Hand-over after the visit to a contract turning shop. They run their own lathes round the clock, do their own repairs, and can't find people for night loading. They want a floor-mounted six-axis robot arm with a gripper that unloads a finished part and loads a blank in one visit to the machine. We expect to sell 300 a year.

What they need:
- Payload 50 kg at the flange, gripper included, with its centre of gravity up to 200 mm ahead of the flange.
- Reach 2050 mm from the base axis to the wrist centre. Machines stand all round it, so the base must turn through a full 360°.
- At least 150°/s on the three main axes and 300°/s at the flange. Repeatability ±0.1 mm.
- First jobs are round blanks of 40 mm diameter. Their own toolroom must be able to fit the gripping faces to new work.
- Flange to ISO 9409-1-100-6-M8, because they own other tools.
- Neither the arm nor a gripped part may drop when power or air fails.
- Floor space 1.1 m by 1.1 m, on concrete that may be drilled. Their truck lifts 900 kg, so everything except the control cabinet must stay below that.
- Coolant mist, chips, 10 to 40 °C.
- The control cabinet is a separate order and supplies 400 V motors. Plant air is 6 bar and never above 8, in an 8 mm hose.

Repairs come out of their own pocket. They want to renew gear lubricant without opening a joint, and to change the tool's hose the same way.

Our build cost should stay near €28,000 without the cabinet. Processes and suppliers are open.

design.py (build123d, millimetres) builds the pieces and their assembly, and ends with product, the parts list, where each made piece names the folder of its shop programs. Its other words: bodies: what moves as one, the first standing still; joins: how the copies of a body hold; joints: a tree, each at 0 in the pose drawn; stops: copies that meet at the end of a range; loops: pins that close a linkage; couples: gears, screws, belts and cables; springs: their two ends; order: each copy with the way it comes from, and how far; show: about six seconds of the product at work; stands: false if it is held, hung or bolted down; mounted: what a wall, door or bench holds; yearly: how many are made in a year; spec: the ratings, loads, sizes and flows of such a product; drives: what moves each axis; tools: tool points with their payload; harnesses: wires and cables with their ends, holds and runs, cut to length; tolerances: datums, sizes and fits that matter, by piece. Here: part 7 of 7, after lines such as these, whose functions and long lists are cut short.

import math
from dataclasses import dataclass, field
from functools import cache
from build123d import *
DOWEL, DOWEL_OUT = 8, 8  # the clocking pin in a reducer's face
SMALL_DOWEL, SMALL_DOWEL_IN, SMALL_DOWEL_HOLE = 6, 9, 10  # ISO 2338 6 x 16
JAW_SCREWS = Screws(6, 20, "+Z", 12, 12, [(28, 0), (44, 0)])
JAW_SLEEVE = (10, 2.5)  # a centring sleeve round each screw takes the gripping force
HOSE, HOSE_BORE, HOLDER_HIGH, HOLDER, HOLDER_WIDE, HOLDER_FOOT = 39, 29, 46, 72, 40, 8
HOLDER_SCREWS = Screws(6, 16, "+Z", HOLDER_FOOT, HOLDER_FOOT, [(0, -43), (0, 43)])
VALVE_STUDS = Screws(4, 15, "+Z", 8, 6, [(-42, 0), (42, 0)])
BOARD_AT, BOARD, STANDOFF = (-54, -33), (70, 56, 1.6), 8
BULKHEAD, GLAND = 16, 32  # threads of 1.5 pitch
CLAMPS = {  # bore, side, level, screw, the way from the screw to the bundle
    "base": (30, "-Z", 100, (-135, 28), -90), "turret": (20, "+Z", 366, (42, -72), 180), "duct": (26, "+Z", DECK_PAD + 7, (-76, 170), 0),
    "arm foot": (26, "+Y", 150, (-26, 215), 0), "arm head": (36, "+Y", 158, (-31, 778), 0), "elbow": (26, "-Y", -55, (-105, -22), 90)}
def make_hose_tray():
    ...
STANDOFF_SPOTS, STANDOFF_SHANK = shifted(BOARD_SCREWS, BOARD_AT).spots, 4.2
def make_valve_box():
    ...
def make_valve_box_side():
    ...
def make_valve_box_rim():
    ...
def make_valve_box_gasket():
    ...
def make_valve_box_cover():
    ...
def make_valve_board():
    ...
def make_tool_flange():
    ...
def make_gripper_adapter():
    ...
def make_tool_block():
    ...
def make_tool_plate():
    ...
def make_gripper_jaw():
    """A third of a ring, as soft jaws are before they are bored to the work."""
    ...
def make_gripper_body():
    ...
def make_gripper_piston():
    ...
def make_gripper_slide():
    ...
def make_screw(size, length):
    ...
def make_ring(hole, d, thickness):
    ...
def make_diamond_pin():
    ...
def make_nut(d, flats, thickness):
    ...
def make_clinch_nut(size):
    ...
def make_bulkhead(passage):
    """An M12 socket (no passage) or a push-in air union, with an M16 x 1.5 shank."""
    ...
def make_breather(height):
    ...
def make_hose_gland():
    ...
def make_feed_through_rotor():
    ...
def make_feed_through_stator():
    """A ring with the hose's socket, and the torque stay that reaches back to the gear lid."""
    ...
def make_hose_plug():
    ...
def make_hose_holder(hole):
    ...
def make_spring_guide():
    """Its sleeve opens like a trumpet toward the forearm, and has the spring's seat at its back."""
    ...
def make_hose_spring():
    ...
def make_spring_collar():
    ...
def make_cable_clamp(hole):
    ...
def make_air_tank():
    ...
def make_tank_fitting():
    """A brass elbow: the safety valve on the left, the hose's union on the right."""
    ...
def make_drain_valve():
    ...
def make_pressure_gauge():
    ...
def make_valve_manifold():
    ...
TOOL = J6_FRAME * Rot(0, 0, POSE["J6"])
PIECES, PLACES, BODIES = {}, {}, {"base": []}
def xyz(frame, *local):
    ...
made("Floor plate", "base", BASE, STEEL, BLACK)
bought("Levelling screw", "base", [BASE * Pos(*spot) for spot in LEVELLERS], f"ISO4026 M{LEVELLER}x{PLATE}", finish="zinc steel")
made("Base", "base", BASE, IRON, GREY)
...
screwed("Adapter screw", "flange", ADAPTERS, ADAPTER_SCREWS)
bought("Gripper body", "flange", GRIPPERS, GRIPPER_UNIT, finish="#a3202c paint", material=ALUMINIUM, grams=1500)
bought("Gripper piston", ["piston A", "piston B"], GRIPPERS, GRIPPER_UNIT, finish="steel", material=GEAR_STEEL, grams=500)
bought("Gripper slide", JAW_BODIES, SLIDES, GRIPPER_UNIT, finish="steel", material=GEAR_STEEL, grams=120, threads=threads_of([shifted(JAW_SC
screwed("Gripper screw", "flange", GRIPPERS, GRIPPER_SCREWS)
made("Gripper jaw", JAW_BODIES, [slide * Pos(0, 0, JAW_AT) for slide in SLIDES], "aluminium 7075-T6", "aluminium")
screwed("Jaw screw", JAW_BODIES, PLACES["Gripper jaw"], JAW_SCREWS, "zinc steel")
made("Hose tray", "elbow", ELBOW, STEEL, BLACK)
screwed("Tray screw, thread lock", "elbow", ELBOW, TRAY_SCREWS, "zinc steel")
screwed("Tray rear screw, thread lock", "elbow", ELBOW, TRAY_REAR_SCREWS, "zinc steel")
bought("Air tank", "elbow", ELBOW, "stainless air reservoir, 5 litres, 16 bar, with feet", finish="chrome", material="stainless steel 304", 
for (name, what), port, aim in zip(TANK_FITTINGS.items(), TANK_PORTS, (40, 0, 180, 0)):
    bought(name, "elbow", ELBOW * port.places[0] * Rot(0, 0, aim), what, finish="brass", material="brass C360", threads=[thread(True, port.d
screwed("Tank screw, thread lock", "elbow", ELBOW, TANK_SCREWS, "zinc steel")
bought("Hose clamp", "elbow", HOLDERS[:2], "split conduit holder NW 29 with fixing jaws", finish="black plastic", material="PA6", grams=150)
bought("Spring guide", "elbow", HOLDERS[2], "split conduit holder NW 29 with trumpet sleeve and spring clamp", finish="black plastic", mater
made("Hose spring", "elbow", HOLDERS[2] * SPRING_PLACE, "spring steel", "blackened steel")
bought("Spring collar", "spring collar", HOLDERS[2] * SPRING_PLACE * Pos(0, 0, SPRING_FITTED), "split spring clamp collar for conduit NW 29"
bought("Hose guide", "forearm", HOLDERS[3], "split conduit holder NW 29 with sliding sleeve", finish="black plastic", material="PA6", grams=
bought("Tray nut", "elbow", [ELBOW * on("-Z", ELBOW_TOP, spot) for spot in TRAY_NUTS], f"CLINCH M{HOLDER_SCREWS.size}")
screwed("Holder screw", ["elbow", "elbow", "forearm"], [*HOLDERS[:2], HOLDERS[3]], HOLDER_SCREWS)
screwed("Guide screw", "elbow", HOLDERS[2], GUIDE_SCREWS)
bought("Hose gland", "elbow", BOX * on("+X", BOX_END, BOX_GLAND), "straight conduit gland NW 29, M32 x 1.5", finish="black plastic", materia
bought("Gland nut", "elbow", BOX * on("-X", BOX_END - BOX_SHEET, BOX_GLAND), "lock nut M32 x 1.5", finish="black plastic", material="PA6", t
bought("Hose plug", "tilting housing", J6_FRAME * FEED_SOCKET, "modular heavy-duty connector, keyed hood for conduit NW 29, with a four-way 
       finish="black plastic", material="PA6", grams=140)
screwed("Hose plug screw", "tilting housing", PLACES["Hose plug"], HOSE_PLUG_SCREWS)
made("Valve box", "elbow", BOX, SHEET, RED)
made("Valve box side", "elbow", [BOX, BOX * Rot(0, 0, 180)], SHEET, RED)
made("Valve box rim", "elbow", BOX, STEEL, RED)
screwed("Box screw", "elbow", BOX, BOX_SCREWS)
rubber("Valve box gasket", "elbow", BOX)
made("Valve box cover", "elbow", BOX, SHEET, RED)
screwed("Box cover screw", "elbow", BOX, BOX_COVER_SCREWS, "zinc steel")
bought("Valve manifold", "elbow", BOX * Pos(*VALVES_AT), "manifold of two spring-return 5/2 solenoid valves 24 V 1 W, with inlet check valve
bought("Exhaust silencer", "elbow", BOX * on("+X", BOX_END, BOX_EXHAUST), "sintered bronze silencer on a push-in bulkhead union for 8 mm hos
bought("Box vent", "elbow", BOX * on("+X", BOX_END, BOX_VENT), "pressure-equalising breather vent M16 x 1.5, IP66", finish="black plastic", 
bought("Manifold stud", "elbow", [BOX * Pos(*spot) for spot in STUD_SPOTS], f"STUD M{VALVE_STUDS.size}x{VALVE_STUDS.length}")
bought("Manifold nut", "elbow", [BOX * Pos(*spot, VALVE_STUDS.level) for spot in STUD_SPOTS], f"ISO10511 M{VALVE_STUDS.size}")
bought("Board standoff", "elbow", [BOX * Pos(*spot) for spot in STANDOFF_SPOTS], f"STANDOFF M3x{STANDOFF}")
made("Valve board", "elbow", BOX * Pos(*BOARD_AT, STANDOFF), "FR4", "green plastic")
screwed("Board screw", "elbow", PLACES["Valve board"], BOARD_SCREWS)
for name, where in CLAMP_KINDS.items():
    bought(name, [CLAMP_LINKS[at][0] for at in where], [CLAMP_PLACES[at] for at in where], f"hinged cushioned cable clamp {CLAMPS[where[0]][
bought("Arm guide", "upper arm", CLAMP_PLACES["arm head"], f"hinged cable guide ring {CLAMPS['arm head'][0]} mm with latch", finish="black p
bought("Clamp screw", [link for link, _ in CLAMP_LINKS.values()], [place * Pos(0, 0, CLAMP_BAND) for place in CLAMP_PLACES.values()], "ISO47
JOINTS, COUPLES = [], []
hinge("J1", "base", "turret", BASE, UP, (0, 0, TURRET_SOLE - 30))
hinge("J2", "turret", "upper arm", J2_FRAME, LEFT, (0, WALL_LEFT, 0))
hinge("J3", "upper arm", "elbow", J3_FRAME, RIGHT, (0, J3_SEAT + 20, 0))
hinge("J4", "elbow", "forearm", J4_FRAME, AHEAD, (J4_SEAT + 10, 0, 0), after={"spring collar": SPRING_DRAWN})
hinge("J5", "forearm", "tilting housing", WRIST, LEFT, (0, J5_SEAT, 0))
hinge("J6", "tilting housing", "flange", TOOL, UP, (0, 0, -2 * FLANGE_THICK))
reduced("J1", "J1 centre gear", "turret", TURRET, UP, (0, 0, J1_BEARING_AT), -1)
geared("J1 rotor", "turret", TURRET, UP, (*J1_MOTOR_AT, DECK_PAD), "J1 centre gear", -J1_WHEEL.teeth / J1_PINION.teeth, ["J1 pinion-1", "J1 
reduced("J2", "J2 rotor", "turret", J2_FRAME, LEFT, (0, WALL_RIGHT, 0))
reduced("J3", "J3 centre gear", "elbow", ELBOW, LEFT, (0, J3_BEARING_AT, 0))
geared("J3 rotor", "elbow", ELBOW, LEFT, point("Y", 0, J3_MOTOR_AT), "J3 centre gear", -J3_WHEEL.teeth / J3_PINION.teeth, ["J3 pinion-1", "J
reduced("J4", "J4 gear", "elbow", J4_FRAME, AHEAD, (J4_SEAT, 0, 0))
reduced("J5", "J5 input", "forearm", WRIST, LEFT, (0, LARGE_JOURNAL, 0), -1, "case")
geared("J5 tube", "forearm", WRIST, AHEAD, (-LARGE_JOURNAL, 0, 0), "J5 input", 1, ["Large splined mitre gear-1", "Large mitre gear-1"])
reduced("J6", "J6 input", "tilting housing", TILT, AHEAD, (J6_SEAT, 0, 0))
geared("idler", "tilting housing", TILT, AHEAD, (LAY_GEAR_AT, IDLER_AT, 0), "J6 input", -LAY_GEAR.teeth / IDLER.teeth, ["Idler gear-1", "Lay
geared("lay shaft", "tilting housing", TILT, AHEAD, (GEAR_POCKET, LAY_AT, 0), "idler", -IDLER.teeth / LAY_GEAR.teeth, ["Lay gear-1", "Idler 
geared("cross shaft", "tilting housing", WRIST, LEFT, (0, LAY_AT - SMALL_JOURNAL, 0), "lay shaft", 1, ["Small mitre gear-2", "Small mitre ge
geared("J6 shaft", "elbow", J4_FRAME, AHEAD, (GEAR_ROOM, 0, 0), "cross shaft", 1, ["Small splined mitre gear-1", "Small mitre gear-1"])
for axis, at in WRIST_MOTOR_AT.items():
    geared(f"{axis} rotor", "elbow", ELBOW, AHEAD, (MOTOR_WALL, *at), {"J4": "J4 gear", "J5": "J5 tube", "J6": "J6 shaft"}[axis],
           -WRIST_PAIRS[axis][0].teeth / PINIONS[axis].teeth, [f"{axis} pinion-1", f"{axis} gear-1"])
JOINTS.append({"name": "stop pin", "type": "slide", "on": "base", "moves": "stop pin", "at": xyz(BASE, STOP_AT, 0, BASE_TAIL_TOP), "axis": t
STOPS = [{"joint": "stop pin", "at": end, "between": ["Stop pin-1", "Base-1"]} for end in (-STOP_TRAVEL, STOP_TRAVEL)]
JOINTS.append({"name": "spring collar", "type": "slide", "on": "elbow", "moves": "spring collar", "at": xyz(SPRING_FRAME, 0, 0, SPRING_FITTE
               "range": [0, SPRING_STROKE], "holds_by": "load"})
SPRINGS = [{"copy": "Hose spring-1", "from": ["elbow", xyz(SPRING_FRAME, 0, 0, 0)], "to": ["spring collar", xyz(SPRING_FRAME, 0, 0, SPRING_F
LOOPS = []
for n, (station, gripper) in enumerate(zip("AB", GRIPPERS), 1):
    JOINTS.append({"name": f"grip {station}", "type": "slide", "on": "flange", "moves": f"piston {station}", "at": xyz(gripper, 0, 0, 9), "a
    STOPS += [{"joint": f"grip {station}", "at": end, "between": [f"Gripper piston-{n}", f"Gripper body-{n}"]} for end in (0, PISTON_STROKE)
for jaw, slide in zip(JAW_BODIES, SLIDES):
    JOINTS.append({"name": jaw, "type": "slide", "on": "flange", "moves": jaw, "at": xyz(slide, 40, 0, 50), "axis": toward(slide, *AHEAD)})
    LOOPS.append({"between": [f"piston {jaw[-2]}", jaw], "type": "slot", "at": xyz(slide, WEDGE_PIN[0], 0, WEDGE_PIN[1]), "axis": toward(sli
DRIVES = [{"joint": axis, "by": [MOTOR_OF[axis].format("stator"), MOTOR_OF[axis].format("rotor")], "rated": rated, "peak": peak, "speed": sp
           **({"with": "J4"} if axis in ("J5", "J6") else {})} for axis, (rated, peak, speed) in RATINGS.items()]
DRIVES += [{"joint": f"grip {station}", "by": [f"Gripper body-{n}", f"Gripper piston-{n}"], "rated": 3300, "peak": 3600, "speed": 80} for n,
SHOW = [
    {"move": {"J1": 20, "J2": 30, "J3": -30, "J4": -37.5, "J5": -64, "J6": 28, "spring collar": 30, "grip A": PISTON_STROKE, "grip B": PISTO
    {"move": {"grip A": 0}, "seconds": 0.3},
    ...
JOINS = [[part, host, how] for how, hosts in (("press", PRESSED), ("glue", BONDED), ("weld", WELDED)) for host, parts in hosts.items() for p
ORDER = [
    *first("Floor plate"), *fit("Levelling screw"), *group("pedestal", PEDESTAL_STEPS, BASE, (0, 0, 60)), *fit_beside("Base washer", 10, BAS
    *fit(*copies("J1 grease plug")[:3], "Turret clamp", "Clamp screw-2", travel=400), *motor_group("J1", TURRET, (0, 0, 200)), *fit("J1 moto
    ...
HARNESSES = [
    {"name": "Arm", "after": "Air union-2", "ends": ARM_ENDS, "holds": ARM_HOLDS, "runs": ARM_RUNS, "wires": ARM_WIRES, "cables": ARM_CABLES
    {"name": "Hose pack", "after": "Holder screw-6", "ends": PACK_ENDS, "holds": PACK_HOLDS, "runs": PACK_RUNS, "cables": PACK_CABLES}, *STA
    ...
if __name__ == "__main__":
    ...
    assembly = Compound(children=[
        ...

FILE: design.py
        *[place * make_screw(8, 10) for place in PLACES["J6 grease plug"]],  # J6 grease plug
        *[place * make_tool_flange() for place in PLACES["Tool flange"]],  # Tool flange
        *[place * make_screw(6, 20) for place in PLACES["Flange screw"]],  # Flange screw
        *[place * make_ring(0, DOWEL, 20) for place in PLACES["Dowel pin"]],  # Dowel pin
        *[place * make_diamond_pin() for place in PLACES["Diamond pin"]],  # Diamond pin
        *[place * make_ring(0, SMALL_DOWEL, 16) for place in PLACES["Tool pin"]],  # Tool pin
        *[place * make_feed_through_rotor() for place in PLACES["Feed-through rotor"]],  # Feed-through rotor
        *[place * make_feed_through_stator() for place in PLACES["Feed-through stator"]],  # Feed-through stator
        *[place * make_screw(8, 100) for place in PLACES["Stay screw"]],  # Stay screw
        *[place * make_screw(8, 50) for place in PLACES["Neck screw"]],  # Neck screw
        *[place * make_tool_block() for place in PLACES["Tool block"]],  # Tool block
        *[place * make_screw(8, 70) for place in PLACES["Block screw"]],  # Block screw
        *[place * make_tool_plate() for place in PLACES["Tool plate"]],  # Tool plate
        *[place * make_screw(4, 10) for place in PLACES["Tool plate screw"]],  # Tool plate screw
        *[place * make_bulkhead(10) for place in PLACES["Tool gland"]],  # Tool gland
        *[place * make_gripper_adapter() for place in PLACES["Gripper adapter"]],  # Gripper adapter
        *[place * make_screw(6, 20) for place in PLACES["Adapter screw"]],  # Adapter screw
        *[place * make_gripper_body() for place in PLACES["Gripper body"]],  # Gripper body
        *[place * make_gripper_piston() for place in PLACES["Gripper piston"]],  # Gripper piston
        *[place * make_gripper_slide() for place in PLACES["Gripper slide"]],  # Gripper slide
        *[place * make_screw(6, 50) for place in PLACES["Gripper screw"]],  # Gripper screw
        *[place * make_gripper_jaw() for place in PLACES["Gripper jaw"]],  # Gripper jaw

        *[place * make_screw(6, 20) for place in PLACES["Jaw screw"]],  # Jaw screw
        *[place * make_hose_tray() for place in PLACES["Hose tray"]],  # Hose tray
        *[place * make_screw(8, 16) for place in PLACES["Tray screw, thread lock"]],  # Tray screw, thread lock
        *[place * make_screw(8, 16) for place in PLACES["Tray rear screw, thread lock"]],  # Tray rear screw, thread lock
        *[place * make_air_tank() for place in PLACES["Air tank"]],  # Air tank
        *[place * make_tank_fitting() for place in PLACES["Safety valve"]],  # Safety valve
        *[place * make_tank_fitting() for place in PLACES["Tank union"]],  # Tank union
        *[place * make_drain_valve() for place in PLACES["Drain valve"]],  # Drain valve
        *[place * make_pressure_gauge() for place in PLACES["Pressure gauge"]],  # Pressure gauge
        *[place * make_screw(8, 16) for place in PLACES["Tank screw, thread lock"]],  # Tank screw, thread lock
        *[place * make_hose_holder(HOSE) for place in PLACES["Hose clamp"]],  # Hose clamp
        *[place * make_spring_guide() for place in PLACES["Spring guide"]],  # Spring guide
        *[place * make_hose_spring() for place in PLACES["Hose spring"]],  # Hose spring
        *[place * make_spring_collar() for place in PLACES["Spring collar"]],  # Spring collar
        *[place * make_hose_holder(HOSE + 13) for place in PLACES["Hose guide"]],  # Hose guide
        *[place * make_clinch_nut(HOLDER_SCREWS.size) for place in PLACES["Tray nut"]],  # Tray nut
        *[place * make_screw(6, 16) for place in PLACES["Holder screw"]],  # Holder screw
        *[place * make_screw(6, 20) for place in PLACES["Guide screw"]],  # Guide screw
        *[place * make_hose_gland() for place in PLACES["Hose gland"]],  # Hose gland
        *[place * make_nut(GLAND, 41, 7) for place in PLACES["Gland nut"]],  # Gland nut
        *[place * make_hose_plug() for place in PLACES["Hose plug"]],  # Hose plug
        *[place * make_screw(4, 16) for place in PLACES["Hose plug screw"]],  # Hose plug screw
        *[place * make_valve_box() for place in PLACES["Valve box"]],  # Valve box
        *[place * make_valve_box_side() for place in PLACES["Valve box side"]],  # Valve box side
        *[place * make_valve_box_rim() for place in PLACES["Valve box rim"]],  # Valve box rim
        *[place * make_screw(6, 12) for place in PLACES["Box screw"]],  # Box screw
        *[place * make_valve_box_gasket() for place in PLACES["Valve box gasket"]],  # Valve box gasket
        *[place * make_valve_box_cover() for place in PLACES["Valve box cover"]],  # Valve box cover
        *[place * make_screw(4, 8) for place in PLACES["Box cover screw"]],  # Box cover screw
        *[place * make_valve_manifold() for place in PLACES["Valve manifold"]],  # Valve manifold
        *[place * make_breather(30) for place in PLACES["Exhaust silencer"]],  # Exhaust silencer
        *[place * make_breather(13) for place in PLACES["Box vent"]],  # Box vent
        *[place * make_ring(0, VALVE_STUDS.size, VALVE_STUDS.length) for place in PLACES["Manifold stud"]],  # Manifold stud
        *[place * make_nut(VALVE_STUDS.size, 7, 5) for place in PLACES["Manifold nut"]],  # Manifold nut
        *[place * make_ring(3, STANDOFF_SHANK, STANDOFF) for place in PLACES["Board standoff"]],  # Board standoff
        *[place * make_valve_board() for place in PLACES["Valve board"]],  # Valve board
        *[place * make_screw(3, 6) for place in PLACES["Board screw"]],  # Board screw
        *[place * make_cable_clamp(CLAMPS["base"][0]) for place in PLACES["Base clamp"]],  # Base clamp
        *[place * make_cable_clamp(CLAMPS["turret"][0]) for place in PLACES["Turret clamp"]],  # Turret clamp
        *[place * make_cable_clamp(CLAMPS["duct"][0]) for place in PLACES["Arm clamp"]],  # Arm clamp
        *[place * make_cable_clamp(CLAMPS["arm head"][0]) for place in PLACES["Arm guide"]],  # Arm guide
        *[place * make_screw(6, 12) for place in PLACES["Clamp screw"]],  # Clamp screw
    ])

product = {
    "name": "CNC machine-tending robot arm",
    "yearly": 300,
    "pieces": PIECES,
    "bodies": BODIES,
    "joins": JOINS,
    "joints": JOINTS,
    "couples": COUPLES,
    "loops": LOOPS,
    "stops": STOPS,
    "springs": SPRINGS,
    "drives": DRIVES,
    "tools": [{"on": "Tool flange-1", "at": xyz(TOOL, 0, 0, 0), "payload_kg": 50}],
    "harnesses": HARNESSES,
    "order": ORDER,
    "tolerances": {"Gripper jaw": {"features": [{"at": [*spot, 1], "d": JAW_SLEEVE[0], "position": 0.02} for spot in JAW_SCREWS.spots]}, "together": [["Floor plate", "Base"]]},
    "show": SHOW,
    "stands": False,
    "mounted": ["Floor plate-1"],  # by eight M16 anchors, which belong to the floor
    "spec": {"grams": 750000, "volts": 400, "watts": 2500, "loads": [{"in": "Air tank-1", "bar": 8}], "mates": [["Tool flange-1", "PCD 100"]]},
}
